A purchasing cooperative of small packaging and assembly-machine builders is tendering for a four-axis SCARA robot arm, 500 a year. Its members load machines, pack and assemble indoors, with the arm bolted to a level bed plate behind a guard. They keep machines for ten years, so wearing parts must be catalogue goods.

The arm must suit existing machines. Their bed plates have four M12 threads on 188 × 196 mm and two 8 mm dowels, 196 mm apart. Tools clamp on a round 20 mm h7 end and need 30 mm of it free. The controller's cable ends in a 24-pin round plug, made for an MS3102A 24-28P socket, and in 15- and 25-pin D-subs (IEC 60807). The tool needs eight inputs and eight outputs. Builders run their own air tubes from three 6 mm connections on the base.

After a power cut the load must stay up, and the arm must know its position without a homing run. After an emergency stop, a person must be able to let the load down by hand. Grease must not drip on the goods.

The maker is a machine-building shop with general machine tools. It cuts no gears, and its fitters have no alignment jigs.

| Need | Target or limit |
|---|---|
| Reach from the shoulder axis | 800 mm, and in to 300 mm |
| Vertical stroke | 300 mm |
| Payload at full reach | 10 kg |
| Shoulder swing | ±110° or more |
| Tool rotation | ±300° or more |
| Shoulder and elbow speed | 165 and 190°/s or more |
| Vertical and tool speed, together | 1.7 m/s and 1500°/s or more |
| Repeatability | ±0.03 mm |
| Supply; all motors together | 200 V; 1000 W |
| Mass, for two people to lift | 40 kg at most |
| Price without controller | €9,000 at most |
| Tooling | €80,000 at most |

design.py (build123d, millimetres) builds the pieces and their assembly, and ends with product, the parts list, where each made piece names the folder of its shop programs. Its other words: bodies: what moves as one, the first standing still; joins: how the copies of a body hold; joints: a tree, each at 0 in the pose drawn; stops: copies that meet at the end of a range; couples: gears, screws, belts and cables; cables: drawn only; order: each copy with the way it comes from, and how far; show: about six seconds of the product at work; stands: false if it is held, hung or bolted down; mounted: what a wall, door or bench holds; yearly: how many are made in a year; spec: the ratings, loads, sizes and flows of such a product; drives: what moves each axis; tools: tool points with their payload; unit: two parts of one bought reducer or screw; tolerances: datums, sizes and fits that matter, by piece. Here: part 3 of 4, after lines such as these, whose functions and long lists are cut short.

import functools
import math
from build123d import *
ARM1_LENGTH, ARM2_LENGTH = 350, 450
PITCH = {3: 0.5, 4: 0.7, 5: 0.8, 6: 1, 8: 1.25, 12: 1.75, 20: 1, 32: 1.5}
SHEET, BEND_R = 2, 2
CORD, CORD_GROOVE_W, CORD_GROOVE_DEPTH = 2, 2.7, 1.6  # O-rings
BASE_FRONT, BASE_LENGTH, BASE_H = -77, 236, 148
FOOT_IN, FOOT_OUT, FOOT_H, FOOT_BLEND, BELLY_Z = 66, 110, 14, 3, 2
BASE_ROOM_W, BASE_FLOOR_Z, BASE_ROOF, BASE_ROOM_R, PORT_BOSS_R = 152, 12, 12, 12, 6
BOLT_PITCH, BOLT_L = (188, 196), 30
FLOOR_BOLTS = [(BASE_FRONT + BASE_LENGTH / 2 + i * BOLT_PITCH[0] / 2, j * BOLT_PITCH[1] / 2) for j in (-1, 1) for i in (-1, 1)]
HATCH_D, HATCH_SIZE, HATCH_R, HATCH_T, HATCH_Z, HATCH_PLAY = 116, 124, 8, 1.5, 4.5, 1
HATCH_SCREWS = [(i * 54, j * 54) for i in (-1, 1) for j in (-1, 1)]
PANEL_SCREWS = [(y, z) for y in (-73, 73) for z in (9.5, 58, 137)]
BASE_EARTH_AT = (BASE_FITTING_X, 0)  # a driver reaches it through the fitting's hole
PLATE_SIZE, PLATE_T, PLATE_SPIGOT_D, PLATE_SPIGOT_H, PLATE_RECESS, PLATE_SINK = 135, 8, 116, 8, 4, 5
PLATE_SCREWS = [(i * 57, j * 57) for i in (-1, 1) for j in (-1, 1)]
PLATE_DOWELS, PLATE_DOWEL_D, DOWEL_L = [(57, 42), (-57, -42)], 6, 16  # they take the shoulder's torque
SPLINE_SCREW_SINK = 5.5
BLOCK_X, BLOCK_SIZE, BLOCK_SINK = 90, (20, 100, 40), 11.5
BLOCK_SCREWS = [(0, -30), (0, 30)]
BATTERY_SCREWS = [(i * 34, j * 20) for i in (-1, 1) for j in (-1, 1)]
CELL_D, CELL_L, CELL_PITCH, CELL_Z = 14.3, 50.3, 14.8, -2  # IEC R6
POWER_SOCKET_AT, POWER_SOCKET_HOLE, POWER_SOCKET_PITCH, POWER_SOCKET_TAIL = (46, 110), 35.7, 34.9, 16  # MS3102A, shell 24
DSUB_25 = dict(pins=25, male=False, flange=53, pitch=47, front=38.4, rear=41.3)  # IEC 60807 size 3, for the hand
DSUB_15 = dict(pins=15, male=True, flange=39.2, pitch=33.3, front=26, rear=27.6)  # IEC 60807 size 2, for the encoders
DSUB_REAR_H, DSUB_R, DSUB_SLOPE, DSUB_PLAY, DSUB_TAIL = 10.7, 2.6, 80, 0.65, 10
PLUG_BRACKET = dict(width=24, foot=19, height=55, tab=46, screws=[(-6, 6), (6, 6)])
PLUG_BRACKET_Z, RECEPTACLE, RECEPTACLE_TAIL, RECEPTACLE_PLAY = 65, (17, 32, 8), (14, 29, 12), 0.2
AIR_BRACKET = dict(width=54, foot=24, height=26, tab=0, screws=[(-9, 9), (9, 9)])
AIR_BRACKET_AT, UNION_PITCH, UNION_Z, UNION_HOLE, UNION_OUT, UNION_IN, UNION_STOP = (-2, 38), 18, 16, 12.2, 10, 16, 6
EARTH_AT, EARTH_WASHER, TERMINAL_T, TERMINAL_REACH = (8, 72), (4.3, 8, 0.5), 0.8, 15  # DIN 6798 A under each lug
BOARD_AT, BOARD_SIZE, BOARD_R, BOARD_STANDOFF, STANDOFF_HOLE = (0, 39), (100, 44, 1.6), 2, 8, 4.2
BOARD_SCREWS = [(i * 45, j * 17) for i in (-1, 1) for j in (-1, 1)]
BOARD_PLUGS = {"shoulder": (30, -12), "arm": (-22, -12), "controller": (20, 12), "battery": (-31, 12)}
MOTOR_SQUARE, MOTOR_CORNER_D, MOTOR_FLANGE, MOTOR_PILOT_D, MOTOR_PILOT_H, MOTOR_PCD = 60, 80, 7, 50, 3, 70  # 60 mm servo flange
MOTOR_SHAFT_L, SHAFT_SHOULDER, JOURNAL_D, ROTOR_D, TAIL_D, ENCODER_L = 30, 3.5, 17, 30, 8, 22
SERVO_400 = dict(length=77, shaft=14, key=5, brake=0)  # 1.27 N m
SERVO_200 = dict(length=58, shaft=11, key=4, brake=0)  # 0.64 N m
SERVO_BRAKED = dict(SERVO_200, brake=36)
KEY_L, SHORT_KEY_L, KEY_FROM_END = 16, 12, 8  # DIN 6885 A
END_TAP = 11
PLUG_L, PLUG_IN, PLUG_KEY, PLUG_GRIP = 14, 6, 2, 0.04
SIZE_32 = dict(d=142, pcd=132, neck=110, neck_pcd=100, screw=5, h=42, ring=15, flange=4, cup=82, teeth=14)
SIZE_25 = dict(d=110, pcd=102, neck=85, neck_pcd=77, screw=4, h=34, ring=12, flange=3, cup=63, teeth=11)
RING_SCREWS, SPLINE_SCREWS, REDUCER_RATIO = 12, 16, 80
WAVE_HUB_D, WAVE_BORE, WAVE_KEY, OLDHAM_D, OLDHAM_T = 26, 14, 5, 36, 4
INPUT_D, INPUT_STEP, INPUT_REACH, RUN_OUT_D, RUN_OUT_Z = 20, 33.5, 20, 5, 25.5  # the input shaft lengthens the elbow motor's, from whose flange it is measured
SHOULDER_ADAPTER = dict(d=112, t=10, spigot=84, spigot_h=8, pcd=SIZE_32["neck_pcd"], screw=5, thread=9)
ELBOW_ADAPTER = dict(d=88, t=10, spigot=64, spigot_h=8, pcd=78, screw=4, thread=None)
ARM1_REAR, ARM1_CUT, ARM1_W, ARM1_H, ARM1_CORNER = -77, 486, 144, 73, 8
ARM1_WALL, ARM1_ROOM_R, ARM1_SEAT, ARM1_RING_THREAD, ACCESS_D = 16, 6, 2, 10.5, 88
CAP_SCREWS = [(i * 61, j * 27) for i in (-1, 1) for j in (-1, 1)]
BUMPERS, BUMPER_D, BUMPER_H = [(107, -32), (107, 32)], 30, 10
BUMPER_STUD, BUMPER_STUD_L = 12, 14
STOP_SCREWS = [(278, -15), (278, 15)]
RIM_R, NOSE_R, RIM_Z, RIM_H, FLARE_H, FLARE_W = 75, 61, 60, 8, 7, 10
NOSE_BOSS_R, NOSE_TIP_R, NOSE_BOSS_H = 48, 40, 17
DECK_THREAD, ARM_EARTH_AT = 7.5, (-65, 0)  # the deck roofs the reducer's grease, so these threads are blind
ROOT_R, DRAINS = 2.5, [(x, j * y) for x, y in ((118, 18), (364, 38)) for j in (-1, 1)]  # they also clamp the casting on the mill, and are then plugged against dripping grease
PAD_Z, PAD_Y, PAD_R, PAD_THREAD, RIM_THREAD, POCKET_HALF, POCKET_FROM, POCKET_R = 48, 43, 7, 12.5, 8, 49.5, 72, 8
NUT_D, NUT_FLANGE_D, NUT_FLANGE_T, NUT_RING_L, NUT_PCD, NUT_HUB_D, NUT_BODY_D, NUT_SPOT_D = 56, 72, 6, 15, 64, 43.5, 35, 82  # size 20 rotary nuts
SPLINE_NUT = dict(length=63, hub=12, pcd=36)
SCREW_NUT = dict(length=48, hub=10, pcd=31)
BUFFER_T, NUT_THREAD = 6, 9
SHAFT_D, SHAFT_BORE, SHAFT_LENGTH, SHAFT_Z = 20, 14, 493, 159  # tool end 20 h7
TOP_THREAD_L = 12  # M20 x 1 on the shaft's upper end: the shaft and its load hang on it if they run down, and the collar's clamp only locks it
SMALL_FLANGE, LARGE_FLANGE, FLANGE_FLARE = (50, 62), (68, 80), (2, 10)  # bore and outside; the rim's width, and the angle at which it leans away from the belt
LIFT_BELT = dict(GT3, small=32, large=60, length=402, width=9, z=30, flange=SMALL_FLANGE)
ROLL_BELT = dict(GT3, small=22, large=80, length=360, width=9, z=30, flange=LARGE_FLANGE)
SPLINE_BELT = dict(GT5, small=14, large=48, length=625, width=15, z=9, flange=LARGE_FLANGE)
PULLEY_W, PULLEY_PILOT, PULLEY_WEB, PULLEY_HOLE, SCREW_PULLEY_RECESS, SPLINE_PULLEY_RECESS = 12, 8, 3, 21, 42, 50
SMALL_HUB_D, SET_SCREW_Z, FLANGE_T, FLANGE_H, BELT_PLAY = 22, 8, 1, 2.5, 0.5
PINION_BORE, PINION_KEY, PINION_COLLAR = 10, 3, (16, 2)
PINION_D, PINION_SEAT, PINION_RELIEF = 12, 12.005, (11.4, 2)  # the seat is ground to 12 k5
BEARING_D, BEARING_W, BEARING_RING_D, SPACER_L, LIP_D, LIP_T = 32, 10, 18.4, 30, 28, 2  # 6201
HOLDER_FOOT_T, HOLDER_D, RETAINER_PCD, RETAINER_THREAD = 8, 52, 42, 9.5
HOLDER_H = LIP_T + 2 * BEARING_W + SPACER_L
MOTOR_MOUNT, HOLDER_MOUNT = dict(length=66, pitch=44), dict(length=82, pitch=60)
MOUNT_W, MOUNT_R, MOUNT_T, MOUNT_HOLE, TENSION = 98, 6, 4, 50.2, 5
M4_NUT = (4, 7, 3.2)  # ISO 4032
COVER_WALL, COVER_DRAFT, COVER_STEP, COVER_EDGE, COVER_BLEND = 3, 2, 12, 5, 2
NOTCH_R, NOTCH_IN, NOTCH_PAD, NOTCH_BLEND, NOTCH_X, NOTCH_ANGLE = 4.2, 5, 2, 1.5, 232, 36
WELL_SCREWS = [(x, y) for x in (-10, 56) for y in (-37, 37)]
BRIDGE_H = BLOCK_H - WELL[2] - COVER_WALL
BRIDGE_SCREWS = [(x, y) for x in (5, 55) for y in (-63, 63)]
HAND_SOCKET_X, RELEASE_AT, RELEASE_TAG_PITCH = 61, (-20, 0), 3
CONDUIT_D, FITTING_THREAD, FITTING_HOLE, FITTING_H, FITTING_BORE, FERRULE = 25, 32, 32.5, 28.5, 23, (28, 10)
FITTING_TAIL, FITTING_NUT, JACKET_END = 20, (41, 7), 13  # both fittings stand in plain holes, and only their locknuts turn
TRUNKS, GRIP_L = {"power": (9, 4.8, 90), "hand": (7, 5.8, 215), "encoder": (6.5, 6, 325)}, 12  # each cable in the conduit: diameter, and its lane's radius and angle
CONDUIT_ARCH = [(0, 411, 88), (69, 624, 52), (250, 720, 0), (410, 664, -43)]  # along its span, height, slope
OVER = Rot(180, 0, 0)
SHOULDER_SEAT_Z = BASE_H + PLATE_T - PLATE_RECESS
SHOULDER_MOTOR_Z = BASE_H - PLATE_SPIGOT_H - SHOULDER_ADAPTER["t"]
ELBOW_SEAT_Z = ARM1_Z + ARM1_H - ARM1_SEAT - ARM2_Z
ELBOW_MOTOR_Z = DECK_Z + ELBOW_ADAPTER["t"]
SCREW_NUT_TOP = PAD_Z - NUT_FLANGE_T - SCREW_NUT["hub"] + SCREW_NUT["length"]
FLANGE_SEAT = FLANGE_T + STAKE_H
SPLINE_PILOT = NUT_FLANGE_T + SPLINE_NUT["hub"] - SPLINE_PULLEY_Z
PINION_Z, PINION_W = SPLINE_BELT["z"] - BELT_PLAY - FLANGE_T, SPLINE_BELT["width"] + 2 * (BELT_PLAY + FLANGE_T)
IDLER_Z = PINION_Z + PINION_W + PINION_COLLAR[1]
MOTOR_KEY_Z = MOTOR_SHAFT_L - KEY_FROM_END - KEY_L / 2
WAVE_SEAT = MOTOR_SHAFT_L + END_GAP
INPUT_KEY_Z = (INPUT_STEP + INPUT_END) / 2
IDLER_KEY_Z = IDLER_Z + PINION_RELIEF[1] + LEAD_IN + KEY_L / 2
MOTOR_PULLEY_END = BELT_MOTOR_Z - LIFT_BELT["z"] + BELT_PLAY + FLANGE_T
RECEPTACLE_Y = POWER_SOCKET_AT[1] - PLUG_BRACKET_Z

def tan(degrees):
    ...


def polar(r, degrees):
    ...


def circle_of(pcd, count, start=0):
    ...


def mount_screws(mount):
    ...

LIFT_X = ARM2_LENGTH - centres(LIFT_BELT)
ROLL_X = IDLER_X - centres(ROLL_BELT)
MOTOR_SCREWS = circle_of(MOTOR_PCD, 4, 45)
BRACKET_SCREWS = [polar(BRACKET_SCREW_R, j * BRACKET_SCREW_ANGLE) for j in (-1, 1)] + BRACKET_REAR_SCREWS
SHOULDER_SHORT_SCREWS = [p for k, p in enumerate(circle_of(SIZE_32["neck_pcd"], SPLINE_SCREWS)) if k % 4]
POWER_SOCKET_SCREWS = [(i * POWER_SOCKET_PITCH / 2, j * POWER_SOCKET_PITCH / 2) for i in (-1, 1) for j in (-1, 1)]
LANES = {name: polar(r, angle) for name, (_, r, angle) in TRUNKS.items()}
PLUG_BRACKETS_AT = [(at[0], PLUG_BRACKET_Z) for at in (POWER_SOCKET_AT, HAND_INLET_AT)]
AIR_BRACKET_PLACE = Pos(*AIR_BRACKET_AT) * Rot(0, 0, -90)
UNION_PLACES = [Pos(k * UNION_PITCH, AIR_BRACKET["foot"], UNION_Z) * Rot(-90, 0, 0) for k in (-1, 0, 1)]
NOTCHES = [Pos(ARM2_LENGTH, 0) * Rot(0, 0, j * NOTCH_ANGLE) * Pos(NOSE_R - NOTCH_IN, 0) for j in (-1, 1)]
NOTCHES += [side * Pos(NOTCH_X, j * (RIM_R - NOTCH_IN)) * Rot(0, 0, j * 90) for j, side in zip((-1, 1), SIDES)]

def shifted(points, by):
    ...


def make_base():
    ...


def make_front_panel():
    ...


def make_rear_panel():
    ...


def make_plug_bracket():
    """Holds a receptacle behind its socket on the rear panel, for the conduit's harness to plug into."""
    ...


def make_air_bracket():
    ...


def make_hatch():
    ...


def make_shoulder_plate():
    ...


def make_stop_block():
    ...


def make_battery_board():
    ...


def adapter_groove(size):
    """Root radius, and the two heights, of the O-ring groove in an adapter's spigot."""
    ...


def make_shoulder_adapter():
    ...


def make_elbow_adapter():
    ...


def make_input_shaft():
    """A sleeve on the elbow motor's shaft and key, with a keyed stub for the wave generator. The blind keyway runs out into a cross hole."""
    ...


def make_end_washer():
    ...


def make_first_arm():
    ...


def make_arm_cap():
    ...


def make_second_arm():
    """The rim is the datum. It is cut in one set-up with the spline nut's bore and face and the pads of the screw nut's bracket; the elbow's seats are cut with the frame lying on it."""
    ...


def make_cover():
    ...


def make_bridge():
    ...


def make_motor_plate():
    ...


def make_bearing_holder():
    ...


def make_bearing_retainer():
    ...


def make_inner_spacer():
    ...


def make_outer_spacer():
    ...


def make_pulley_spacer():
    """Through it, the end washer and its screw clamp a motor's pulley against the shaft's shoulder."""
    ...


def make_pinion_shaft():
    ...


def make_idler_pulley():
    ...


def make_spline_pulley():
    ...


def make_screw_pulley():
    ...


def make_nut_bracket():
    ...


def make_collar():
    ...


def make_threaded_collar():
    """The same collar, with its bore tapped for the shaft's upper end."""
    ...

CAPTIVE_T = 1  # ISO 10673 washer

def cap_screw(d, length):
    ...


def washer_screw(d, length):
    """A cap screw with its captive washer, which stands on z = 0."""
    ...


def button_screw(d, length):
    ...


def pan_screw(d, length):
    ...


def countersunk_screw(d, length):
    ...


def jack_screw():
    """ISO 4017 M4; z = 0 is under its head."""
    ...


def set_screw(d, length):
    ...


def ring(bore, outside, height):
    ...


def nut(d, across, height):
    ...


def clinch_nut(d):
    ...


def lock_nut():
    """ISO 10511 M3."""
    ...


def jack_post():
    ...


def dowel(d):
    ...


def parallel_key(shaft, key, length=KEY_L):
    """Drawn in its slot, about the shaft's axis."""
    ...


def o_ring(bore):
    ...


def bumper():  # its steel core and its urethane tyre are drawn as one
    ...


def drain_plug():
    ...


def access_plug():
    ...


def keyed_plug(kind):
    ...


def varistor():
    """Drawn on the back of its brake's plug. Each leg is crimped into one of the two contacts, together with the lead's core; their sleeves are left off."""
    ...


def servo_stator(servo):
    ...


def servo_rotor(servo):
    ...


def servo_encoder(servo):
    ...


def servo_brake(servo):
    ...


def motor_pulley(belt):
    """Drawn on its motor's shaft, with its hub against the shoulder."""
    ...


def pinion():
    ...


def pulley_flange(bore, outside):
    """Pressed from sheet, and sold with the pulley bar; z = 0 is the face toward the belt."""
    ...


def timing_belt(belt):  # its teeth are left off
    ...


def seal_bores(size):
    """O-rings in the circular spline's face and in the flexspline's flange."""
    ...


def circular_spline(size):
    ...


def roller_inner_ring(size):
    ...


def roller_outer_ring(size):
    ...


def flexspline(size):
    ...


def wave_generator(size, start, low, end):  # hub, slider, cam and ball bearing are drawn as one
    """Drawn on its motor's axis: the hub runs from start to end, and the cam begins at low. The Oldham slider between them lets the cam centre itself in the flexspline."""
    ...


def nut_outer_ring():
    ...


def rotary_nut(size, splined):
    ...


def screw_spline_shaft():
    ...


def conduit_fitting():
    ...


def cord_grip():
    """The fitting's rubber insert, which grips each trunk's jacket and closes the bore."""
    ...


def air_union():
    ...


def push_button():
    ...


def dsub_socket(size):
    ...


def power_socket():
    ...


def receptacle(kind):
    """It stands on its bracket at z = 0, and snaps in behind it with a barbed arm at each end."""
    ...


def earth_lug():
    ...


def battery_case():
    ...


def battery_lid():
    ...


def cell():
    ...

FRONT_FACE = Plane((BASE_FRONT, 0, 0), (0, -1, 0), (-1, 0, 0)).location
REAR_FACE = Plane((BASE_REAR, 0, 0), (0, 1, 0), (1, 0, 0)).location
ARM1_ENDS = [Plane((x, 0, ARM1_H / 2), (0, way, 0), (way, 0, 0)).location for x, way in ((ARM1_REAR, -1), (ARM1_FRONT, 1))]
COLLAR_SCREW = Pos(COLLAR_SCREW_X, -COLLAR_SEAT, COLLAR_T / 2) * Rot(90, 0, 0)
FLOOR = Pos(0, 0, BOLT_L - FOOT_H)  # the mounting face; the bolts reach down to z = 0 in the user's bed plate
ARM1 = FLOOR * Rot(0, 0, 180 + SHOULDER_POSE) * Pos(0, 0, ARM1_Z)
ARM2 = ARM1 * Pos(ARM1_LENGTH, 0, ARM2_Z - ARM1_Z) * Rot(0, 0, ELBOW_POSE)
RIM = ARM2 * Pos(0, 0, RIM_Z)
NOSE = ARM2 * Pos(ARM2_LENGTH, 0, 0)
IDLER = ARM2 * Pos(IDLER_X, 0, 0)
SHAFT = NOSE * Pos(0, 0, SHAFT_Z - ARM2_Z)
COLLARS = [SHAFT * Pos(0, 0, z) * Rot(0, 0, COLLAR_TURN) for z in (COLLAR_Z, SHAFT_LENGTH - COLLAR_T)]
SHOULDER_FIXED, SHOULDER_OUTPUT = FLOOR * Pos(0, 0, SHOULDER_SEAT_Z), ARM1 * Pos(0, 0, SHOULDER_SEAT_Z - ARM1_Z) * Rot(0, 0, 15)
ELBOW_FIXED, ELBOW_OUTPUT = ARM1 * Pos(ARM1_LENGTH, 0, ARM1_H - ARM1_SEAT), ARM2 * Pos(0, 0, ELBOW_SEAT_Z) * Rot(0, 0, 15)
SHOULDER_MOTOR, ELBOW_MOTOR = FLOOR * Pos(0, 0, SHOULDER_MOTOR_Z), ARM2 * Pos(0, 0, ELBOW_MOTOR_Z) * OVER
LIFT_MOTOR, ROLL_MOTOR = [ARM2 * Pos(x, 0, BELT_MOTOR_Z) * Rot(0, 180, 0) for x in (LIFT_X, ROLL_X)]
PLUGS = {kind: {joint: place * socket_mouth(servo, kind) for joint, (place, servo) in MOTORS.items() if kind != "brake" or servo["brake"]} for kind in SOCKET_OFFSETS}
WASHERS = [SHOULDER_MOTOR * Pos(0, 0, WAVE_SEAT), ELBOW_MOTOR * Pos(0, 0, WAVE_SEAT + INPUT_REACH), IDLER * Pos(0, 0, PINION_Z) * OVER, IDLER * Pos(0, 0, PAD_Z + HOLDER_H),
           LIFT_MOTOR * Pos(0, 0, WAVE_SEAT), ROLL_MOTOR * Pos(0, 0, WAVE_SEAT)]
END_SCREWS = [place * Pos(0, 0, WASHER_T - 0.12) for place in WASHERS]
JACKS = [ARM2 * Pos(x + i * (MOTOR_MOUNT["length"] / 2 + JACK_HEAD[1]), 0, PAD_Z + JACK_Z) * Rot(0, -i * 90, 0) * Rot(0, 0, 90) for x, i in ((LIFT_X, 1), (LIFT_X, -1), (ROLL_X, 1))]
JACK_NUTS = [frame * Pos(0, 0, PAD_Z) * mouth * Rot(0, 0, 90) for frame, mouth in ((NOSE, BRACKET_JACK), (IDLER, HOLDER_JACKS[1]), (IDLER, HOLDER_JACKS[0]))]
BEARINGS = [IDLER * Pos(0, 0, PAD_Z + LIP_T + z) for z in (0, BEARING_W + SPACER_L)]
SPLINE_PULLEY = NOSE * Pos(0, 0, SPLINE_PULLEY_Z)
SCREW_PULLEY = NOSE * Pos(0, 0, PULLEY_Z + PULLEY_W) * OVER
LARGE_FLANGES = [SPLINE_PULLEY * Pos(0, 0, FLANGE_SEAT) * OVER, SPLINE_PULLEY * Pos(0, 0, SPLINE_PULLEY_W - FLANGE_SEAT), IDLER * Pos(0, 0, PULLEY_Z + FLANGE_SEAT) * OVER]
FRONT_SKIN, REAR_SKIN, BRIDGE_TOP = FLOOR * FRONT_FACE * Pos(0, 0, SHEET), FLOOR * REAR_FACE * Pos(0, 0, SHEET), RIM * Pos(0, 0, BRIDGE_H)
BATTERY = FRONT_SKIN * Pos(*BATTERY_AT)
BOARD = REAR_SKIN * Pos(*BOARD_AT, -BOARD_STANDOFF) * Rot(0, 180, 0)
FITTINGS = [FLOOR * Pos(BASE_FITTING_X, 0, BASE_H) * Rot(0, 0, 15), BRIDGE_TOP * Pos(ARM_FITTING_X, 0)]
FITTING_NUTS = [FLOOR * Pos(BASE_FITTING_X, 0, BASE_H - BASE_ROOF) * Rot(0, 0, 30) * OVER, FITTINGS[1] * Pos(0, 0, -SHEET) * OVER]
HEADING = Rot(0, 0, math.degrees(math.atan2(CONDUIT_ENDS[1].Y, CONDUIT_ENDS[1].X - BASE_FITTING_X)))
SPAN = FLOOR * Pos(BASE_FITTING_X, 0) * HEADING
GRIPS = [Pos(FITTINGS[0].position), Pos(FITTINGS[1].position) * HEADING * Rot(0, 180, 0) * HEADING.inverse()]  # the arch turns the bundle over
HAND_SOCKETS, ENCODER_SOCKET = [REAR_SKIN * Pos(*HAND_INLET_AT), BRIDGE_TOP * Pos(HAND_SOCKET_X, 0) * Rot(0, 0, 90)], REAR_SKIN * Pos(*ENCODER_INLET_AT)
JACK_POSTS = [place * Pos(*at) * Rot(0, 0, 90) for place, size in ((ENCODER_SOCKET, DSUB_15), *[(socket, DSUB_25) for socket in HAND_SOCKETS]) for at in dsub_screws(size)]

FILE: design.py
PLUG_BRACKETS = [FLOOR * REAR_FACE * Pos(*at) * Rot(0, 180, 0) for at in PLUG_BRACKETS_AT]
RECEPTACLES = [place * Pos(0, RECEPTACLE_Y, PLUG_BRACKET["height"]) for place in PLUG_BRACKETS]
HARNESS_PLUGS = [place * Pos(0, 0, RECEPTACLE[2]) for place in RECEPTACLES]
AIR = REAR_SKIN * AIR_BRACKET_PLACE
UNIONS = [AIR * place for place in UNION_PLACES]
RELEASE = BRIDGE_TOP * Pos(*RELEASE_AT)
STOP_BLOCK = FLOOR * Pos(BLOCK_X, 0, BASE_H)
POWER_SOCKET = REAR_SKIN * Pos(*POWER_SOCKET_AT)
EARTHS = [FLOOR * REAR_FACE * Pos(*EARTH_AT) * Rot(0, 180, 0), FLOOR * Pos(*BASE_EARTH_AT, BASE_FLOOR_Z) * Rot(0, 0, -90), RIM * Pos(*ARM_EARTH_AT) * Rot(0, 0, 180)]
TERMINALS = [place * Pos(0, 0, EARTH_WASHER[2]) for place in EARTHS]


def heads_up(frame, z, points):
    return [frame * Pos(x, y, z) for x, y in points]


def heads_down(frame, z, points):
    return [frame * Pos(x, y, z) * OVER for x, y in points]


def copies(shape, places):
    return [place * shape for place in places]


if __name__ == "__main__":
    assembly = Compound(children=[
        FLOOR * make_base(),  # Base-1
        *copies(cap_screw(12, BOLT_L), heads_up(FLOOR, FOOT_H, FLOOR_BOLTS)),  # Floor bolt
        FLOOR * Pos(0, 0, HATCH_Z - HATCH_T) * make_hatch(),  # Hatch-1
        *copies(button_screw(4, 8), heads_down(FLOOR, HATCH_Z - HATCH_T, HATCH_SCREWS)),  # Hatch screw
        FLOOR * FRONT_FACE * make_front_panel(),  # Front panel-1
        FLOOR * REAR_FACE * make_rear_panel(),  # Rear panel-1
        *copies(pan_screw(4, 10), heads_up(FRONT_SKIN, 0, PANEL_SCREWS) + heads_up(REAR_SKIN, 0, PANEL_SCREWS)),  # Panel screw
        FLOOR * Pos(0, 0, BASE_H) * make_shoulder_plate(),  # Shoulder plate-1
        *copies(cap_screw(6, 14), heads_up(FLOOR, BASE_H + PLATE_T - PLATE_SINK, PLATE_SCREWS)),  # Plate screw
        *copies(dowel(PLATE_DOWEL_D), heads_up(FLOOR, BASE_H - DOWEL_L / 2, PLATE_DOWELS)),  # Plate dowel
        STOP_BLOCK * make_stop_block(),  # Stop block-1
        *copies(cap_screw(8, 40), heads_up(STOP_BLOCK, BLOCK_SIZE[2] - BLOCK_SINK, BLOCK_SCREWS)),  # Block screw
        # joint 1
        SHOULDER_FIXED * circular_spline(SIZE_32),  # Shoulder circular spline-1
        SHOULDER_FIXED * roller_inner_ring(SIZE_32),  # Shoulder bearing inner ring-1
        SHOULDER_OUTPUT * roller_outer_ring(SIZE_32),  # Shoulder bearing outer ring-1
        SHOULDER_OUTPUT * flexspline(SIZE_32),  # Shoulder flexspline-1
        SHOULDER_MOTOR * wave_generator(SIZE_32, SHAFT_SHOULDER, SHOULDER_SEAT_Z + 2 - SHOULDER_MOTOR_Z, WAVE_SEAT),  # Shoulder wave generator-1
        SHOULDER_FIXED * Pos(0, 0, CORD_GROOVE_DEPTH / 2) * o_ring(seal_bores(SIZE_32)[0]),  # Shoulder spline seal-1
        SHOULDER_OUTPUT * Pos(0, 0, SIZE_32["h"] - CORD_GROOVE_DEPTH / 2) * o_ring(seal_bores(SIZE_32)[1]),  # Shoulder flange seal-1
        *copies(cap_screw(5, 35), heads_down(SHOULDER_OUTPUT, SIZE_32["ring"], circle_of(SIZE_32["pcd"], RING_SCREWS))),  # Shoulder ring screw
        *copies(cap_screw(5, 16), heads_down(FLOOR, BASE_H - PLATE_SPIGOT_H + SPLINE_SCREW_SINK, SHOULDER_SHORT_SCREWS)),  # Shoulder spline screw
        SHOULDER_MOTOR * make_shoulder_adapter(),  # Shoulder adapter-1
        SHOULDER_MOTOR * Pos(0, 0, sum(adapter_groove(SHOULDER_ADAPTER)[1:]) / 2) * o_ring(SHOULDER_ADAPTER["spigot"] - 2 * CORD),  # Shoulder adapter seal-1
        *copies(cap_screw(5, 30), heads_down(SHOULDER_MOTOR, 0, circle_of(SHOULDER_ADAPTER["pcd"], 4))),  # Shoulder adapter screw
        SHOULDER_MOTOR * servo_stator(SERVO_400),  # Shoulder stator-1
        SHOULDER_MOTOR * servo_rotor(SERVO_400),  # Shoulder rotor-1
        SHOULDER_MOTOR * servo_encoder(SERVO_400),  # Shoulder encoder-1
        SHOULDER_MOTOR * Pos(0, 0, MOTOR_KEY_Z) * parallel_key(SERVO_400["shaft"], 5),  # Shoulder key-1
        # first arm
        ARM1 * make_first_arm(),  # First arm-1
        *copies(make_arm_cap(), [ARM1 * end for end in ARM1_ENDS]),  # Arm cap
        *copies(pan_screw(4, 10), [p for end in ARM1_ENDS for p in heads_up(ARM1 * end, SHEET, CAP_SCREWS)]),  # Arm cap screw
        *copies(bumper(), heads_down(ARM1, 0, BUMPERS)),  # Bumper
        *copies(cap_screw(8, 16), heads_up(ARM1, ARM1_H, STOP_SCREWS)),  # Stop screw
        ARM1 * Pos(ARM1_LENGTH, 0, 0) * OVER * access_plug(),  # Access plug-1
        # joint 2
        ELBOW_FIXED * circular_spline(SIZE_25),  # Elbow circular spline-1
        ELBOW_FIXED * roller_inner_ring(SIZE_25),  # Elbow bearing inner ring-1
        ELBOW_OUTPUT * roller_outer_ring(SIZE_25),  # Elbow bearing outer ring-1
        ELBOW_OUTPUT * flexspline(SIZE_25),  # Elbow flexspline-1
        ELBOW_MOTOR * wave_generator(SIZE_25, INPUT_STEP, ELBOW_MOTOR_Z - ELBOW_SEAT_Z - SIZE_25["teeth"], WAVE_SEAT + INPUT_REACH),  # Elbow wave generator-1
        ELBOW_MOTOR * make_input_shaft(),  # Input shaft-1
        ELBOW_MOTOR * Pos(0, 0, INPUT_KEY_Z) * parallel_key(WAVE_BORE, WAVE_KEY, SHORT_KEY_L),  # Input key-1
        END_SCREWS[1] * countersunk_screw(4, 30),  # Input screw-1
        ELBOW_FIXED * Pos(0, 0, CORD_GROOVE_DEPTH / 2) * o_ring(seal_bores(SIZE_25)[0]),  # Elbow spline seal-1
        ELBOW_OUTPUT * Pos(0, 0, SIZE_25["h"] - CORD_GROOVE_DEPTH / 2) * o_ring(seal_bores(SIZE_25)[1]),  # Elbow flange seal-1
        *copies(cap_screw(4, 30), heads_down(ELBOW_OUTPUT, SIZE_25["ring"], circle_of(SIZE_25["pcd"], RING_SCREWS))),  # Elbow ring screw
        *copies(cap_screw(4, 20), heads_down(ELBOW_FIXED, ARM1_SEAT - ARM1_WALL, circle_of(SIZE_25["neck_pcd"], SPLINE_SCREWS))),  # Elbow spline screw
        ELBOW_MOTOR * make_elbow_adapter(),  # Elbow adapter-1
        ELBOW_MOTOR * Pos(0, 0, sum(adapter_groove(ELBOW_ADAPTER)[1:]) / 2) * o_ring(ELBOW_ADAPTER["spigot"] - 2 * CORD),  # Elbow adapter seal-1
        *copies(cap_screw(4, 16), heads_down(ELBOW_MOTOR, 0, circle_of(ELBOW_ADAPTER["pcd"], 4))),  # Elbow adapter screw
        ELBOW_MOTOR * servo_stator(SERVO_200),  # Elbow stator-1
        ELBOW_MOTOR * servo_rotor(SERVO_200),  # Elbow rotor-1
        ELBOW_MOTOR * servo_encoder(SERVO_200),  # Elbow encoder-1
        # second arm
        ARM2 * make_second_arm(),  # Second arm-1
        *copies(drain_plug(), heads_down(ARM2, 0, DRAINS)),  # Drain plug
        RIM * make_cover(),  # Cover-1
        *copies(pan_screw(3, 8), [RIM * notch * Pos(0, 0, NOTCH_PAD) for notch in NOTCHES]),  # Rim screw
        *copies(button_screw(4, 8), heads_up(BRIDGE_TOP, COVER_WALL, WELL_SCREWS)),  # Well screw
        RIM * make_bridge(),  # Bridge-1
        *copies(cap_screw(4, 8), heads_up(RIM, SHEET, BRIDGE_SCREWS)),  # Bridge screw
        *copies(clinch_nut(4), heads_down(BRIDGE_TOP, -SHEET, WELL_SCREWS)),  # Clinch nut
        # joint 3
        SHAFT * screw_spline_shaft(),  # Shaft-1
        NOSE * Pos(0, 0, PAD_Z) * rotary_nut(SCREW_NUT, splined=False),  # Screw nut-1
        NOSE * Pos(0, 0, PAD_Z) * nut_outer_ring(),  # Screw nut bearing-1
        NOSE * Pos(0, 0, SCREW_NUT_TOP) * ring(SHAFT_D + 2, NUT_BODY_D - 1, BUFFER_T),  # Buffer-1
        NOSE * Pos(0, 0, PAD_Z) * make_nut_bracket(),  # Nut bracket-1
        *copies(cap_screw(4, 20), heads_up(NOSE, PAD_Z + NUT_RING_L, circle_of(NUT_PCD, 6))),  # Screw nut screw
        *copies(washer_screw(4, 25), heads_up(NOSE, PAD_Z + NUT_RING_L, BRACKET_SCREWS)),  # Bracket screw
        SCREW_PULLEY * make_screw_pulley(),  # Screw pulley-1
        SCREW_PULLEY * Pos(0, 0, PULLEY_W - FLANGE_SEAT) * pulley_flange(*SMALL_FLANGE),  # Small flange-1
        *copies(button_screw(5, 10), heads_up(SCREW_PULLEY, PULLEY_PILOT + PULLEY_WEB, circle_of(SCREW_NUT["pcd"], 4, 45))),  # Pulley screw
        ARM2 * Pos(LIFT_X, 0, LIFT_BELT["z"]) * timing_belt(LIFT_BELT),  # Lift belt-1
        LIFT_MOTOR * motor_pulley(LIFT_BELT),  # Lift motor pulley-1
        LIFT_MOTOR * servo_stator(SERVO_BRAKED),  # Lift stator-1
        LIFT_MOTOR * servo_rotor(SERVO_BRAKED),  # Lift rotor-1
        LIFT_MOTOR * servo_brake(SERVO_BRAKED),  # Lift brake-1
        LIFT_MOTOR * servo_encoder(SERVO_BRAKED),  # Lift encoder-1
        COLLARS[0] * make_collar(),  # Collar-1

        COLLARS[1] * make_threaded_collar(),  # Threaded collar-1
        *copies(cap_screw(4, 16), [collar * COLLAR_SCREW for collar in COLLARS]),  # Collar screw
        # joint 4
        NOSE * OVER * rotary_nut(SPLINE_NUT, splined=True),  # Spline nut-1
        NOSE * OVER * nut_outer_ring(),  # Spline nut bearing-1
        *copies(cap_screw(4, 22), heads_down(NOSE, -NOSE_BOSS_H, circle_of(NUT_PCD, 6))),  # Spline nut screw
        SPLINE_PULLEY * make_spline_pulley(),  # Spline pulley-1
        *copies(button_screw(5, 10), heads_up(SPLINE_PULLEY, SPLINE_PILOT + PULLEY_WEB, circle_of(SPLINE_NUT["pcd"], 4, 45))),  # Pulley screw
        IDLER * Pos(0, 0, SPLINE_BELT["z"]) * timing_belt(SPLINE_BELT),  # Spline belt-1
        IDLER * Pos(0, 0, PINION_Z) * make_pinion_shaft(),  # Pinion shaft-1
        IDLER * Pos(0, 0, PINION_Z) * pinion(),  # Pinion-1
        IDLER * Pos(0, 0, PINION_Z + PINION_W / 2) * parallel_key(PINION_BORE, PINION_KEY, SHORT_KEY_L),  # Pinion key-1
        IDLER * Pos(0, 0, IDLER_Z) * make_idler_pulley(),  # Idler pulley-1
        IDLER * Pos(0, 0, IDLER_KEY_Z) * parallel_key(PINION_D, 4),  # Idler key-1
        IDLER * Pos(0, 0, PAD_Z) * make_bearing_holder(),  # Bearing holder-1
        *copies(ring(PINION_D, BEARING_RING_D, BEARING_W), BEARINGS),  # Bearing inner ring
        *copies(ring(BEARING_RING_D, BEARING_D, BEARING_W), BEARINGS),  # Bearing outer ring
        BEARINGS[0] * Pos(0, 0, BEARING_W) * make_inner_spacer(),  # Inner spacer-1
        BEARINGS[0] * Pos(0, 0, BEARING_W) * make_outer_spacer(),  # Outer spacer-1
        IDLER * Pos(0, 0, PAD_Z + HOLDER_H) * make_bearing_retainer(),  # Bearing retainer-1
        *copies(cap_screw(4, 10), heads_up(IDLER, PAD_Z + HOLDER_H + SHEET, circle_of(RETAINER_PCD, 3))),  # Retainer screw
        ARM2 * Pos(ROLL_X, 0, ROLL_BELT["z"]) * timing_belt(ROLL_BELT),  # Roll belt-1
        ROLL_MOTOR * motor_pulley(ROLL_BELT),  # Roll motor pulley-1
        ROLL_MOTOR * servo_stator(SERVO_BRAKED),  # Roll stator-1
        ROLL_MOTOR * servo_rotor(SERVO_BRAKED),  # Roll rotor-1
        ROLL_MOTOR * servo_brake(SERVO_BRAKED),  # Roll brake-1
        ROLL_MOTOR * servo_encoder(SERVO_BRAKED),  # Roll encoder-1
        *copies(pulley_flange(*LARGE_FLANGE), LARGE_FLANGES),  # Large flange
        # shared by the drives
        *copies(make_motor_plate(), heads_up(ARM2, PAD_Z, [(LIFT_X, 0), (ROLL_X, 0)])),  # Motor plate
        *copies(washer_screw(5, 16), [p for x in (LIFT_X, ROLL_X) for p in heads_up(ARM2, PAD_Z + MOUNT_T, shifted(mount_screws(MOTOR_MOUNT), (x, 0)))]),  # Motor plate screw
        *copies(washer_screw(5, 20), heads_up(IDLER, PAD_Z + HOLDER_FOOT_T, mount_screws(HOLDER_MOUNT))),  # Holder screw
        *copies(jack_screw(), JACKS),  # Jack screw
        *copies(nut(*M4_NUT), JACK_NUTS),  # Jack nut
        *copies(cap_screw(4, 14), [p for place in (SHOULDER_MOTOR, ELBOW_MOTOR) for p in heads_down(place, -MOTOR_FLANGE, MOTOR_SCREWS)]),  # Motor screw
        *copies(o_ring(MOTOR_PILOT_D - 2 * CORD), [place * Pos(0, 0, MOTOR_PILOT_H + CORD_GROOVE_DEPTH / 2) for place in (SHOULDER_MOTOR, ELBOW_MOTOR)]),  # Motor seal
        *copies(cap_screw(4, 12), [p for place in (LIFT_MOTOR, ROLL_MOTOR) for p in heads_down(place, -MOTOR_FLANGE, MOTOR_SCREWS)]),  # Belt motor screw
        *copies(parallel_key(SERVO_200["shaft"], 4), [place * Pos(0, 0, MOTOR_KEY_Z) for place in (ELBOW_MOTOR, LIFT_MOTOR, ROLL_MOTOR)]),  # Motor key
        *copies(set_screw(4, 5), [place * Pos(0, SERVO_200["shaft"] / 2 + 5, SET_SCREW_Z) * Rot(-90, 0, 0) for place in (LIFT_MOTOR, ROLL_MOTOR)]),  # Set screw
        *copies(make_pulley_spacer(), [place * Pos(0, 0, MOTOR_PULLEY_END) for place in (LIFT_MOTOR, ROLL_MOTOR)]),  # Pulley spacer
        *copies(make_end_washer(), WASHERS),  # End washer
        *copies(countersunk_screw(4, 12), END_SCREWS[:1] + END_SCREWS[2:]),  # End screw
        # electrics and air
        *copies(keyed_plug("motor"), PLUGS["motor"].values()),  # Motor plug
        *copies(keyed_plug("encoder"), PLUGS["encoder"].values()),  # Encoder plug
        *copies(keyed_plug("brake"), PLUGS["brake"].values()),  # Brake plug
        *copies(varistor(), [place * Pos(0, 0, PLUG_L - PLUG_IN) for place in PLUGS["brake"].values()]),  # Brake varistor
        *copies(conduit_fitting(), FITTINGS),  # Conduit fitting
        *copies(ring(CONDUIT_D + 0.4, *FERRULE), [place * Pos(0, 0, FITTING_H) for place in FITTINGS]),  # Ferrule
        *copies(cord_grip(), GRIPS),  # Cord grip
        *copies(nut(FITTING_THREAD, *FITTING_NUT), FITTING_NUTS),  # Fitting nut
        POWER_SOCKET * power_socket(),  # Power socket-1
        *copies(cap_screw(3, 10), heads_up(POWER_SOCKET, 3, POWER_SOCKET_SCREWS)),  # Socket screw
        ENCODER_SOCKET * dsub_socket(DSUB_15),  # Encoder socket-1
        *copies(dsub_socket(DSUB_25), HAND_SOCKETS),  # Signal socket
        *copies(jack_post(), [place * Pos(0, 0, 1) for place in JACK_POSTS]),  # Jack post
        *copies(lock_nut(), heads_down(POWER_SOCKET, -SHEET, POWER_SOCKET_SCREWS) + [place * Pos(0, 0, -SHEET) * OVER for place in JACK_POSTS]),  # Socket nut
        *copies(make_plug_bracket(), PLUG_BRACKETS),  # Plug bracket
        RECEPTACLES[0] * receptacle("power"),  # Power receptacle-1
        HARNESS_PLUGS[0] * keyed_plug("power"),  # Power plug-1
        RECEPTACLES[1] * receptacle("hand"),  # Hand receptacle-1
        HARNESS_PLUGS[1] * keyed_plug("hand"),  # Hand plug-1
        AIR * make_air_bracket(),  # Air bracket-1
        *copies(clinch_nut(3), [p for place in PLUG_BRACKETS for p in heads_up(place, SHEET, PLUG_BRACKET["screws"])] + heads_down(AIR, -SHEET, AIR_BRACKET["screws"])),  # Small clinch nut
        *copies(pan_screw(3, 8), [p for place in PLUG_BRACKETS for p in heads_down(place, -SHEET, PLUG_BRACKET["screws"])] + heads_up(AIR, SHEET, AIR_BRACKET["screws"])),  # Rear bracket screw
        *copies(air_union(), UNIONS),  # Air union
        RELEASE * push_button(),  # Brake release button-1
        *copies(nut(12, 14, 3), [place * Pos(0, 0, -SHEET) * OVER for place in (*UNIONS, RELEASE)]),  # Panel nut
        *copies(ring(*EARTH_WASHER), EARTHS),  # Earth washer
        *copies(earth_lug(), TERMINALS),  # Earth lug
        *copies(pan_screw(4, 8), [REAR_SKIN * Pos(*EARTH_AT)] + [lug * Pos(0, 0, TERMINAL_T) for lug in TERMINALS[1:]]),  # Earth screw
        TERMINALS[0] * Pos(0, 0, TERMINAL_T) * nut(*M4_NUT),  # Earth nut-1
        BOARD * make_battery_board(),  # Battery board-1
        *copies(ring(3, STANDOFF_HOLE, BOARD_STANDOFF), heads_up(BOARD, -BOARD_STANDOFF, BOARD_SCREWS)),  # Standoff
        *copies(pan_screw(3, 6), heads_up(BOARD, BOARD_SIZE[2], BOARD_SCREWS)),  # Board screw
        BATTERY * battery_case(),  # Battery case-1
        BATTERY * battery_lid(),  # Battery lid-1
        *copies(cell(), [BATTERY * Pos(-way * CELL_L / 2, k * CELL_PITCH, CELL_Z) * Rot(0, way * 90, 0) for k, way in ((-1, 1), (0, -1), (1, 1))]),  # Cell
        *copies(pan_screw(3, 6), heads_down(BATTERY, -SHEET, BATTERY_SCREWS)),  # Battery case screw
    ])


# ---------------------------------------------------------------- the product
UP, DOWN = [0, 0, 1], [0, 0, -1]
ALUMINIUM, STEEL = "aluminium 6061-T6", "steel DC01"
SHOULDER_UNIT, ELBOW_UNIT = [f"strain wave reducer, hat type with crossed-roller bearing and Oldham coupling, size {size}, 80:1" for size in (32, 25)]
SERVO = "AC servo motor 200 V {} W 3000 rpm (6000 at most), 60 flange, with {} and multi-turn absolute encoder (axis {})"
SHOULDER_SERVO, ELBOW_SERVO = SERVO.format(400, "shaft oil seal", 1), SERVO.format(200, "shaft oil seal", 2)
LIFT_SERVO, ROLL_SERVO = SERVO.format(200, "24 V 1.27 N m holding brake", 3), SERVO.format(200, "24 V 0.64 N m holding brake", 4)
FITTING = "swivel conduit fitting M32 x 1.5, long thread, for 25 mm conduit, with cable strain relief"
BALL_SCREW = "hollow ball screw spline shaft 20 x 40 lead, two starts, M20 x 1 on its upper end, with rotary screw nut"
BALL_SPLINE = "rotary ball spline nut 20 with support bearing"


def point(frame, x=0, y=0, z=0):
    return [round(v, 3) for v in (frame * Pos(x, y, z)).position]


def base_point(frame, x=0, y=0, z=0):
    return point(FLOOR.inverse() * frame, x, y, z)


def way(frame, x=0, y=0, z=0):
    return [round(v, 6) for v in (frame * Pos(x, y, z)).position - frame.position]


def each(name, last, first=1):
    return [f"{name}-{k}" for k in range(first, last + 1)]


def one(*names):
    return [f"{name}-1" for name in names]


def made(name, material, finish, **more):
    return {name: {"folder": name.lower().replace(" ", "_"), "material": material, "finish": finish, **more}}


def bought(what, material, finish, grams, threads=()):
    return {"bought": what, "material": material, "finish": finish, "grams": grams, **({"threads": list(threads)} if threads else {})}


def thread(d, points, start, end, male=False, pitch=None):
    return [{"male": male, "d": d, "pitch": pitch or PITCH[d], "from": [x, y, start], "to": [x, y, end]} for x, y in points]


def reducer(joint, unit, size, grams):
    holes = thread(size["screw"], circle_of(size["neck_pcd"], SPLINE_SCREWS), 0, size["teeth"])
    parts = (("circular spline", "blackened steel", holes), ("bearing inner ring", "blackened steel", ()), ("bearing outer ring", "blackened steel", ()),
             ("flexspline", "steel", ()), ("wave generator", "steel", ()))
    return {f"{joint} {name}": bought(unit, "alloy steel 42CrMo4", finish, g, threads) for (name, finish, threads), g in zip(parts, grams)}


def servo(joint, unit, stator, rotor):
    return {f"{joint} stator": bought(unit, ALUMINIUM, "#3a3c40 paint", stator),
            f"{joint} rotor": bought(unit, "steel C45", "steel", rotor, thread(4, [(0, 0)], MOTOR_SHAFT_L, MOTOR_SHAFT_L - END_TAP)),
            f"{joint} encoder": bought(unit, "PBT-GF30", "black plastic", 70)}


def nut_holes(size):
    face = -NUT_FLANGE_T - size["hub"]
    return thread(5, circle_of(size["pcd"], 4, 45), face, face + NUT_THREAD)


def seal(bore):
    return {"bought": f"ORING {bore:g}x{CORD}", "material": "rubber NBR"}


def put(names, towards, travel):
    return {"put": names, "from": towards, "travel": travel}


def laid_in(belt):  # an endless belt is laid in slack, looped over its pulleys, and tensioned by sliding a mount
    return {"put": one(belt), "in_place": "threaded"}


def motor_parts(joint):
    return one(f"{joint} stator", f"{joint} rotor", f"{joint} encoder")


def reducer_parts(joint):
    return one(*[f"{joint} {part}" for part in ("circular spline", "bearing inner ring", "bearing outer ring", "flexspline")])


def put_key(name, frame):
    """A key goes in from the side, inside its motor's adapter."""
    return {"put": one(name), "path": [way(frame, x=5), way(frame, z=40)]}


def geared_drive(joint, frame, number, on_shaft, screw):
    """Motor, adapter and wave generator, built on the bench."""
    out = way(frame, z=1)
    return {"group": f"{joint} drive", "steps": [
        {"put": motor_parts(joint)}, put([f"Motor seal-{number}"], out, 35), put(one(f"{joint} adapter"), out, 40), put(each("Motor screw", 4 * number, 4 * number - 3), way(frame, z=-1), 110),
        put(one(f"{joint} adapter seal"), out, 25), *on_shaft, put(one(f"{joint} wave generator"), out, 35), put([f"End washer-{number}"], out, 30), put(one(screw), out, 40)]}


def belt_drive(joint, frame, number):
    """Motor, plate and pulley, built on the bench. The end screw's 3 kN clamp the hub, which then holds 3 N m by friction against the motor's 1.9 at peak; the key and the set screw back it."""
    return {"group": f"{joint} drive", "steps": [
        {"put": motor_parts(joint) + one(f"{joint} brake")}, put([f"Motor plate-{number}"], DOWN, 40), put(each("Belt motor screw", 4 * number, 4 * number - 3), UP, 130),
        put([f"Motor key-{number + 1}"], way(frame, x=1), 45), put(one(f"{joint} motor pulley"), DOWN, 35), put([f"Pulley spacer-{number}"], DOWN, 15),
        put([f"End washer-{number + 4}"], DOWN, 10), put([f"End screw-{number + 3}"], DOWN, 20), put([f"Set screw-{number}"], way(frame, y=1), 50)]}


def flanged(pulley, *flanges):
    """A large pulley, with its flanges staked on at the bench; each comes from its own side."""
    return {"group": pulley, "steps": [{"put": one(pulley)}, *[put([flange], side, 10) for flange, side in zip(flanges, (DOWN, UP))]]}


def jack(number):
    """A jack screw goes into its thread with its locknut already on it."""
    out = way(JACKS[number - 1], z=1)
    return [{"group": f"jack {number}", "steps": [{"put": [f"Jack screw-{number}"]}, put([f"Jack nut-{number}"], way(JACKS[number - 1], z=-1), 20)]}, put([f"@jack {number}"], out, 20)]


def plug_bracket(kind, number):
    """A bracket with its nuts and its receptacle, built on the bench."""
    return {"group": f"{kind} bracket", "steps": [
        {"put": [f"Plug bracket-{number}"]}, put(each("Small clinch nut", 2 * number, 2 * number - 1), FORWARD, 60), put(one(f"{kind} receptacle"), FORWARD, 20)]}


def run(body, frame, corners, d):
    """A lead along straight runs, rounded at each corner."""
    corners, radius = [Vector(c) for c in corners], 3.1 * d
    ways = [(b - a).normalized() for a, b in zip(corners, corners[1:])]
    spots = [(corners[0], ways[0])]
    for corner, before, after in zip(corners[1:], ways, ways[1:]):
        back = radius * tan(before.get_angle(after) / 2)
        spots += [(corner - before * back, before), (corner + after * back, after)]
    return [[body, point(frame, *p), way(frame, *w)] for p, w in (*spots, (corners[-1], ways[-1]))]


def arch(inward=0, aside=0):
    """The conduit's line between its fittings, or that of a lead beside its centre."""
    spots = []
    for body, (along, z, slope) in zip(("base", "first arm", "first arm", "first arm"), CONDUIT_ARCH):
        (dx, dz), (nx, nz) = polar(1, slope), polar(inward, slope - 90)
        spots.append([body, point(SPAN, along + nx, aside, z + nz), way(SPAN, dx, 0, dz)])
    return spots


def in_arm(name):
    """Where a trunk comes down through the arm's fitting."""
    return point(ARM2.inverse() * GRIPS[1], *LANES[name])[:2]


def trunk(name, in_base, on_bridge):
    """A cable through the conduit; it turns up into the base's fitting at the height of its last corner."""
    d, (x, y, _), (inward, aside, _) = TRUNKS[name][0], point(GRIPS[0], *LANES[name]), point(HEADING.inverse(), *LANES[name])
    return {"d": d, "finish": "black rubber", "through": run("base", FLOOR, [*in_base, (x, y, in_base[-1][2]), (x, y, BASE_H + FITTING_H + FERRULE[1])], d) + arch(inward, aside)
            + run("second arm", ARM2, [(*in_arm(name), RIM_Z + BRIDGE_H + FITTING_H + FERRULE[1]), *on_bridge], d)}


def base_lead(d, *corners, finish="black rubber"):
    return {"d": d, "finish": finish, "through": run("base", FLOOR, corners, d)}


def arm_lead(d, *corners, finish="black rubber"):
    return {"d": d, "finish": finish, "through": run("second arm", ARM2, corners, d)}


def fan_out(name, r=0, angle=0):
    """Where a trunk's jacket ends under the bridge, or where a branch leaves it."""
    return *shifted([polar(r, angle)], in_arm(name))[0], RIM_Z + BRIDGE_H - JACKET_END


def plug_tail(kind, joint, further=0):
    return point((FLOOR if joint == "shoulder" else ARM2).inverse() * PLUGS[kind][joint], z=PLUG_L - PLUG_IN + further)


def lug_tail(number, further=0, frame=FLOOR):
    return point(frame.inverse() * TERMINALS[number], -TERMINAL_REACH - further, 0, 2)


def power_pin(across=0, up=0):
    return base_point(POWER_SOCKET, across, up, -POWER_SOCKET_TAIL)


def release_tag(k, aside=0):
    return point(ARM2.inverse() * RELEASE, x=aside, y=k * RELEASE_TAG_PITCH, z=-16)


def forward(spot, x):
    """Straight out of a socket on the rear panel, as far as x."""
    return [spot, (x, spot[1], spot[2])]


def at_height(spot, z):
    return spot[0], spot[1], z


def down(spot, z):
    return [spot, at_height(spot, z)]


def onto(spot, z):
    """Straight onto a plug, from the height z."""
    return [at_height(spot, z), spot]


HEADERS = {name: base_point(BOARD, *at, BOARD_SIZE[2]) for name, at in BOARD_PLUGS.items()}
POWER_TAIL, HAND_TAIL = [base_point(place, z=PLUG_L - PLUG_IN) for place in HARNESS_PLUGS]
HAND_OUTLET = point(ARM2.inverse() * HAND_SOCKETS[1], z=-DSUB_TAIL)
STAINLESS_SCREWS = ("Panel screw", "Arm cap screw", "Rim screw", "Well screw")
FORWARD, BACKWARD = [-1, 0, 0], [1, 0, 0]

product = {
    "name": "Four-axis SCARA robot, 800 mm reach, 10 kg",
    "yearly": 500,
    "pieces": {
        **made("Base", "aluminium 6063-T6", "#a7a8a2 anodised aluminium"),
        **made("Front panel", STEEL, "#8f8f8f paint"),
        **made("Rear panel", STEEL, "#8f8f8f paint"),
        **made("Hatch", STEEL, "zinc steel"),
        **made("Shoulder plate", "mild steel S235", "#8f9089 nickel"),
        **made("Stop block", "mild steel S235", "blackened steel"),
        **made("Shoulder adapter", ALUMINIUM, "aluminium"),
        **made("Elbow adapter", ALUMINIUM, "aluminium"),
        **made("End washer", "free-cutting steel 11SMnPb30", "blackened steel"),
        **made("First arm", "aluminium 6063-T6", "#dedede anodised aluminium"),
        **made("Arm cap", STEEL, "#b4b4b2 paint"),
        **made("Second arm", "aluminium A356", "#1546b4 paint"),  # the foundry heat-treats it to T6 before it is milled
        **made("Cover", "ABS", "#e8e8e6 plastic"),
        **made("Bridge", STEEL, "zinc steel"),
        **made("Motor plate", "mild steel S235", "zinc steel"),
        **made("Bearing holder", ALUMINIUM, "aluminium"),
        **made("Bearing retainer", STEEL, "zinc steel"),
        **made("Inner spacer", "free-cutting steel 11SMnPb30", "blackened steel"),
        **made("Outer spacer", "free-cutting steel 11SMnPb30", "blackened steel"),
        **made("Pinion shaft", "steel C45", "blackened steel"),
        **made("Idler pulley", ALUMINIUM, "anodised aluminium", set=True),
        **made("Spline pulley", ALUMINIUM, "anodised aluminium", set=True),
        **made("Screw pulley", ALUMINIUM, "anodised aluminium", set=True),
        **made("Nut bracket", ALUMINIUM, "aluminium"),
        **made("Collar", ALUMINIUM, "anodised aluminium"),
        **made("Battery board", "FR4", "green"),
        **made("Threaded collar", ALUMINIUM, "anodised aluminium"),
        **made("Input shaft", "steel C45", "blackened steel"),
        **made("Plug bracket", STEEL, "zinc steel"),
        **made("Air bracket", STEEL, "zinc steel"),
        **made("Pulley spacer", "free-cutting steel 11SMnPb30", "blackened steel"),
        **reducer("Shoulder", SHOULDER_UNIT, SIZE_32, (420, 740, 930, 290, 480)),
        **reducer("Elbow", ELBOW_UNIT, SIZE_25, (190, 380, 430, 150, 270)),
        **servo("Shoulder", SHOULDER_SERVO, 790, 340),
        **servo("Elbow", ELBOW_SERVO, 520, 230),
        **servo("Lift", LIFT_SERVO, 520, 245),
        **servo("Roll", ROLL_SERVO, 520, 245),
        # both nuts are braked: with the screw nut alone held, 10 kg would spiral down, turning the spline nut with 0.6 N m
        "Lift brake": bought(LIFT_SERVO, "steel C45", "#55575c paint", 465),
        "Roll brake": bought(ROLL_SERVO, "steel C45", "#55575c paint", 465),
        "Shaft": bought(BALL_SCREW, "bearing steel 100Cr6", "steel", 590, thread(SHAFT_D, [(0, 0)], SHAFT_LENGTH, SHAFT_LENGTH - TOP_THREAD_L, male=True)),
        "Screw nut": bought(BALL_SCREW, "bearing steel 100Cr6", "steel", 330, nut_holes(SCREW_NUT)),
        "Screw nut bearing": bought(BALL_SCREW, "bearing steel 100Cr6", "steel", 220, thread(4, circle_of(NUT_PCD, 6), 0, -NUT_FLANGE_T)),
        "Spline nut": bought(BALL_SPLINE, "bearing steel 100Cr6", "#8a8678 steel", 420, nut_holes(SPLINE_NUT)),
        "Spline nut bearing": bought(BALL_SPLINE, "bearing steel 100Cr6", "steel", 220, thread(4, circle_of(NUT_PCD, 6), 0, -NUT_FLANGE_T)),
        "Buffer": bought("self-adhesive urethane buffer ring 22 x 34 x 6, 90 Shore A", "TPU", "black rubber", 4),
        **{f"{name} belt": bought(f"timing belt {b['length']}-{b['name']}-{b['width']}", "rubber CR", "black rubber", round(b["length"] * b["width"] * b["pitch"] / 1200))
           for name, b in (("Lift", LIFT_BELT), ("Roll", ROLL_BELT), ("Spline", SPLINE_BELT))},
        **{f"{name} motor pulley": bought(f"flanged timing pulley {b['small']}-{b['name']}-{b['width']}, bore 11 with keyway", ALUMINIUM, "anodised aluminium", grams,
                                          [{"male": False, "d": 4, "pitch": PITCH[4], "from": [0, SMALL_HUB_D / 2, SET_SCREW_Z], "to": [0, SERVO_200["shaft"] / 2, SET_SCREW_Z]}])
           for name, b, grams in (("Lift", LIFT_BELT, 26), ("Roll", ROLL_BELT, 13))},
        "Pinion": bought("flanged timing pulley {small}-{name}-{width}, bore 10 with keyway".format(**SPLINE_BELT), "steel C45", "blackened steel", 33),
        **{f"{name} flange": bought(f"pressed flange for timing pulley bar, {outside} x {bore} x {FLANGE_T}", STEEL, "zinc steel", grams)
           for name, (bore, outside), grams in (("Small", SMALL_FLANGE, 8), ("Large", LARGE_FLANGE, 11))},
        "Bearing inner ring": {"bought": "BEARING 6201"},
        "Bearing outer ring": {"bought": "BEARING 6201"},
        "Shoulder key": bought("parallel key DIN 6885 A 5 x 5 x 16", "steel C45", "steel", 3),
        "Motor key": bought("parallel key DIN 6885 A 4 x 4 x 16", "steel C45", "steel", 2),
        "Idler key": bought("parallel key DIN 6885 A 4 x 4 x 16", "steel C45", "steel", 2),
        "Input key": bought("parallel key DIN 6885 A 5 x 5 x 12", "steel C45", "steel", 2),
        "Pinion key": bought("parallel key DIN 6885 A 3 x 3 x 12", "steel C45", "steel", 1),
        "Shoulder spline seal": seal(seal_bores(SIZE_32)[0]),
        "Shoulder flange seal": seal(seal_bores(SIZE_32)[1]),
        "Shoulder adapter seal": seal(SHOULDER_ADAPTER["spigot"] - 2 * CORD),
        "Elbow spline seal": seal(seal_bores(SIZE_25)[0]),
        "Elbow flange seal": seal(seal_bores(SIZE_25)[1]),
        "Elbow adapter seal": seal(ELBOW_ADAPTER["spigot"] - 2 * CORD),
        "Motor seal": seal(MOTOR_PILOT_D - 2 * CORD),
        "Bumper": bought("urethane stopper 30 x 10, bonded round the head of an M12 stud of class 10.9", "TPU", "#a39a5c plastic", 35, thread(BUMPER_STUD, [(0, 0)], 0, -BUMPER_STUD_L, male=True)),
        "Access plug": bought("snap-in blanking plug for an 88 mm hole", "LDPE", "black plastic", 13),
        "Drain plug": bought("snap-in blanking plug for a 5.5 mm hole", "LDPE", "black plastic", 0.2),
        "Motor plug": bought("keyed servo motor plug, 4 crimp contacts, 250 V 9 A", "PA6 V0", "white plastic", 3),
        "Encoder plug": bought("keyed encoder plug, 6 crimp contacts, 50 V 2 A", "PA6 V0", "black plastic", 2),
        "Brake plug": bought("keyed brake plug, 2 crimp contacts, 50 V 5 A", "PA6 V0", "yellow plastic", 2),
        "Brake varistor": bought("disc varistor S10K25, 31 V DC, 3.7 J, with sleeved legs", "ceramic", "blue plastic", 1.5),
        "Power plug": bought("keyed plug, 16 crimp contacts, 250 V 5 A", "PA6 V0", "white plastic", 6),
        "Power receptacle": bought("snap-in panel receptacle, 16 crimp contacts, 250 V 5 A", "PA6 V0", "white plastic", 9),
        "Hand plug": bought("keyed plug, 18 crimp contacts, 50 V 3 A", "PA6 V0", "black plastic", 6),
        "Hand receptacle": bought("snap-in panel receptacle, 18 crimp contacts, 50 V 3 A", "PA6 V0", "black plastic", 9),
        "Conduit fitting": bought(FITTING, "PA6", "#3f86d2 plastic", 36, thread(FITTING_THREAD, [(0, 0)], 0, -FITTING_TAIL, male=True)),
        "Ferrule": bought(FITTING, "PA6", "black plastic", 2),
        "Cord grip": bought(FITTING, "rubber NBR", "black rubber", 4),
        "Fitting nut": bought("locknut M32 x 1.5", "PA6", "#3f86d2 plastic", 5, thread(FITTING_THREAD, [(0, 0)], 0, FITTING_NUT[1])),
        "Power socket": bought("flange socket MS3102A 24-28P, 24 pins, 250 V 13 A", ALUMINIUM, "#5a5e48 paint", 60),
        "Signal socket": bought("D-sub socket, 25 pins, female, 5 A", "PBT-GF30", "nickel", 12),
        "Encoder socket": bought("D-sub socket, 15 pins, male, 5 A", "PBT-GF30", "nickel", 9),
        "Jack post": bought("D-sub jack post, M3 x 8 stud, 4-40 socket", "brass C360", "nickel", 1, thread(3, [(0, 0)], 0, -8, male=True)),
        "Air union": bought("bulkhead push-in union for 6 mm tube, M12 x 1", "brass C360", "nickel", 16, thread(12, [(0, 0)], 0, 2 - UNION_IN, male=True, pitch=1)),
        "Brake release button": bought("push button 24 V 2 A, momentary changeover, M12 x 1", "PA6", "red plastic", 5, thread(12, [(0, 0)], 0, -12, male=True, pitch=1)),
        "Panel nut": bought("panel nut M12 x 1", "brass C360", "nickel", 1.5, thread(12, [(0, 0)], 0, 3, pitch=1)),
        "Earth lug": bought("crimp ring terminal M4, 0.5 to 1.5 mm2", "copper", "tin", 1),
        "Earth washer": bought("serrated washer DIN 6798 A 4.3", "spring steel", "zinc steel", 0.2),
        # the case's springs and contacts are left out
        "Battery case": bought("panel battery case for 3 AA cells, with contacts, leads and four M3 brass inserts", "ABS", "#232325 plastic", 35, thread(3, BATTERY_SCREWS, 0, 5.2)),
        "Battery lid": bought("snap-on lid for a panel battery case", "ABS", "#232325 plastic", 6),
        "Cell": {"bought": "CELL AA"},
        **{name: bought(f"socket cap screw M{d} x {length} with captive washer, ISO 10644", "bolt steel 23MnB4", "zinc steel", grams, thread(d, [(0, 0)], 0, CAPTIVE_T - length, male=True))
           for name, d, length, grams in (("Motor plate screw", 5, 16, 4), ("Holder screw", 5, 20, 4.5), ("Bracket screw", 4, 25, 3.5))},
        # the zinc-coated cap screws are of class 12.9; every screw of a drive, a collar or a stop is set with medium threadlocker
        "Floor bolt": {"bought": "ISO4762 M12x30", "finish": "stainless steel"},
        **{name: {"bought": size, "finish": "stainless steel" if name in STAINLESS_SCREWS else "zinc steel"} for size, names in {
            "ISO4762 M8x40": ["Block screw"], "ISO4762 M8x16": ["Stop screw"], "ISO4762 M6x14": ["Plate screw"],
            "ISO4762 M5x35": ["Shoulder ring screw"], "ISO4762 M5x30": ["Shoulder adapter screw"],
            "ISO4762 M5x16": ["Shoulder spline screw"], "ISO4762 M4x30": ["Elbow ring screw"], "ISO4762 M4x22": ["Spline nut screw"],
            "ISO4762 M4x20": ["Elbow spline screw", "Screw nut screw"], "ISO4762 M4x16": ["Elbow adapter screw", "Collar screw"], "ISO4762 M4x14": ["Motor screw"], "ISO4762 M4x12": ["Belt motor screw"],
            "ISO4762 M4x10": ["Retainer screw"], "ISO4762 M4x8": ["Bridge screw"], "ISO4762 M3x10": ["Socket screw"], "ISO7380 M5x10": ["Pulley screw"],
            "ISO7380 M4x8": ["Hatch screw", "Well screw"], "ISO7045 M4x10": ["Panel screw", "Arm cap screw"], "ISO7045 M4x8": ["Earth screw"], "ISO7045 M3x8": ["Rim screw", "Rear bracket screw"],
            "ISO7045 M3x6": ["Board screw", "Battery case screw"], "ISO10642 M4x12": ["End screw"], "ISO10642 M4x30": ["Input screw"], "ISO4017 M4x35": ["Jack screw"], "ISO4026 M4x5": ["Set screw"], "ISO4032 M4": ["Earth nut", "Jack nut"],
            "ISO10511 M3": ["Socket nut"], "ISO2338 6x16": ["Plate dowel"], "CLINCH M4": ["Clinch nut"], "CLINCH M3": ["Small clinch nut"],
            "STANDOFF M3x8": ["Standoff"]}.items() for name in names},
    },
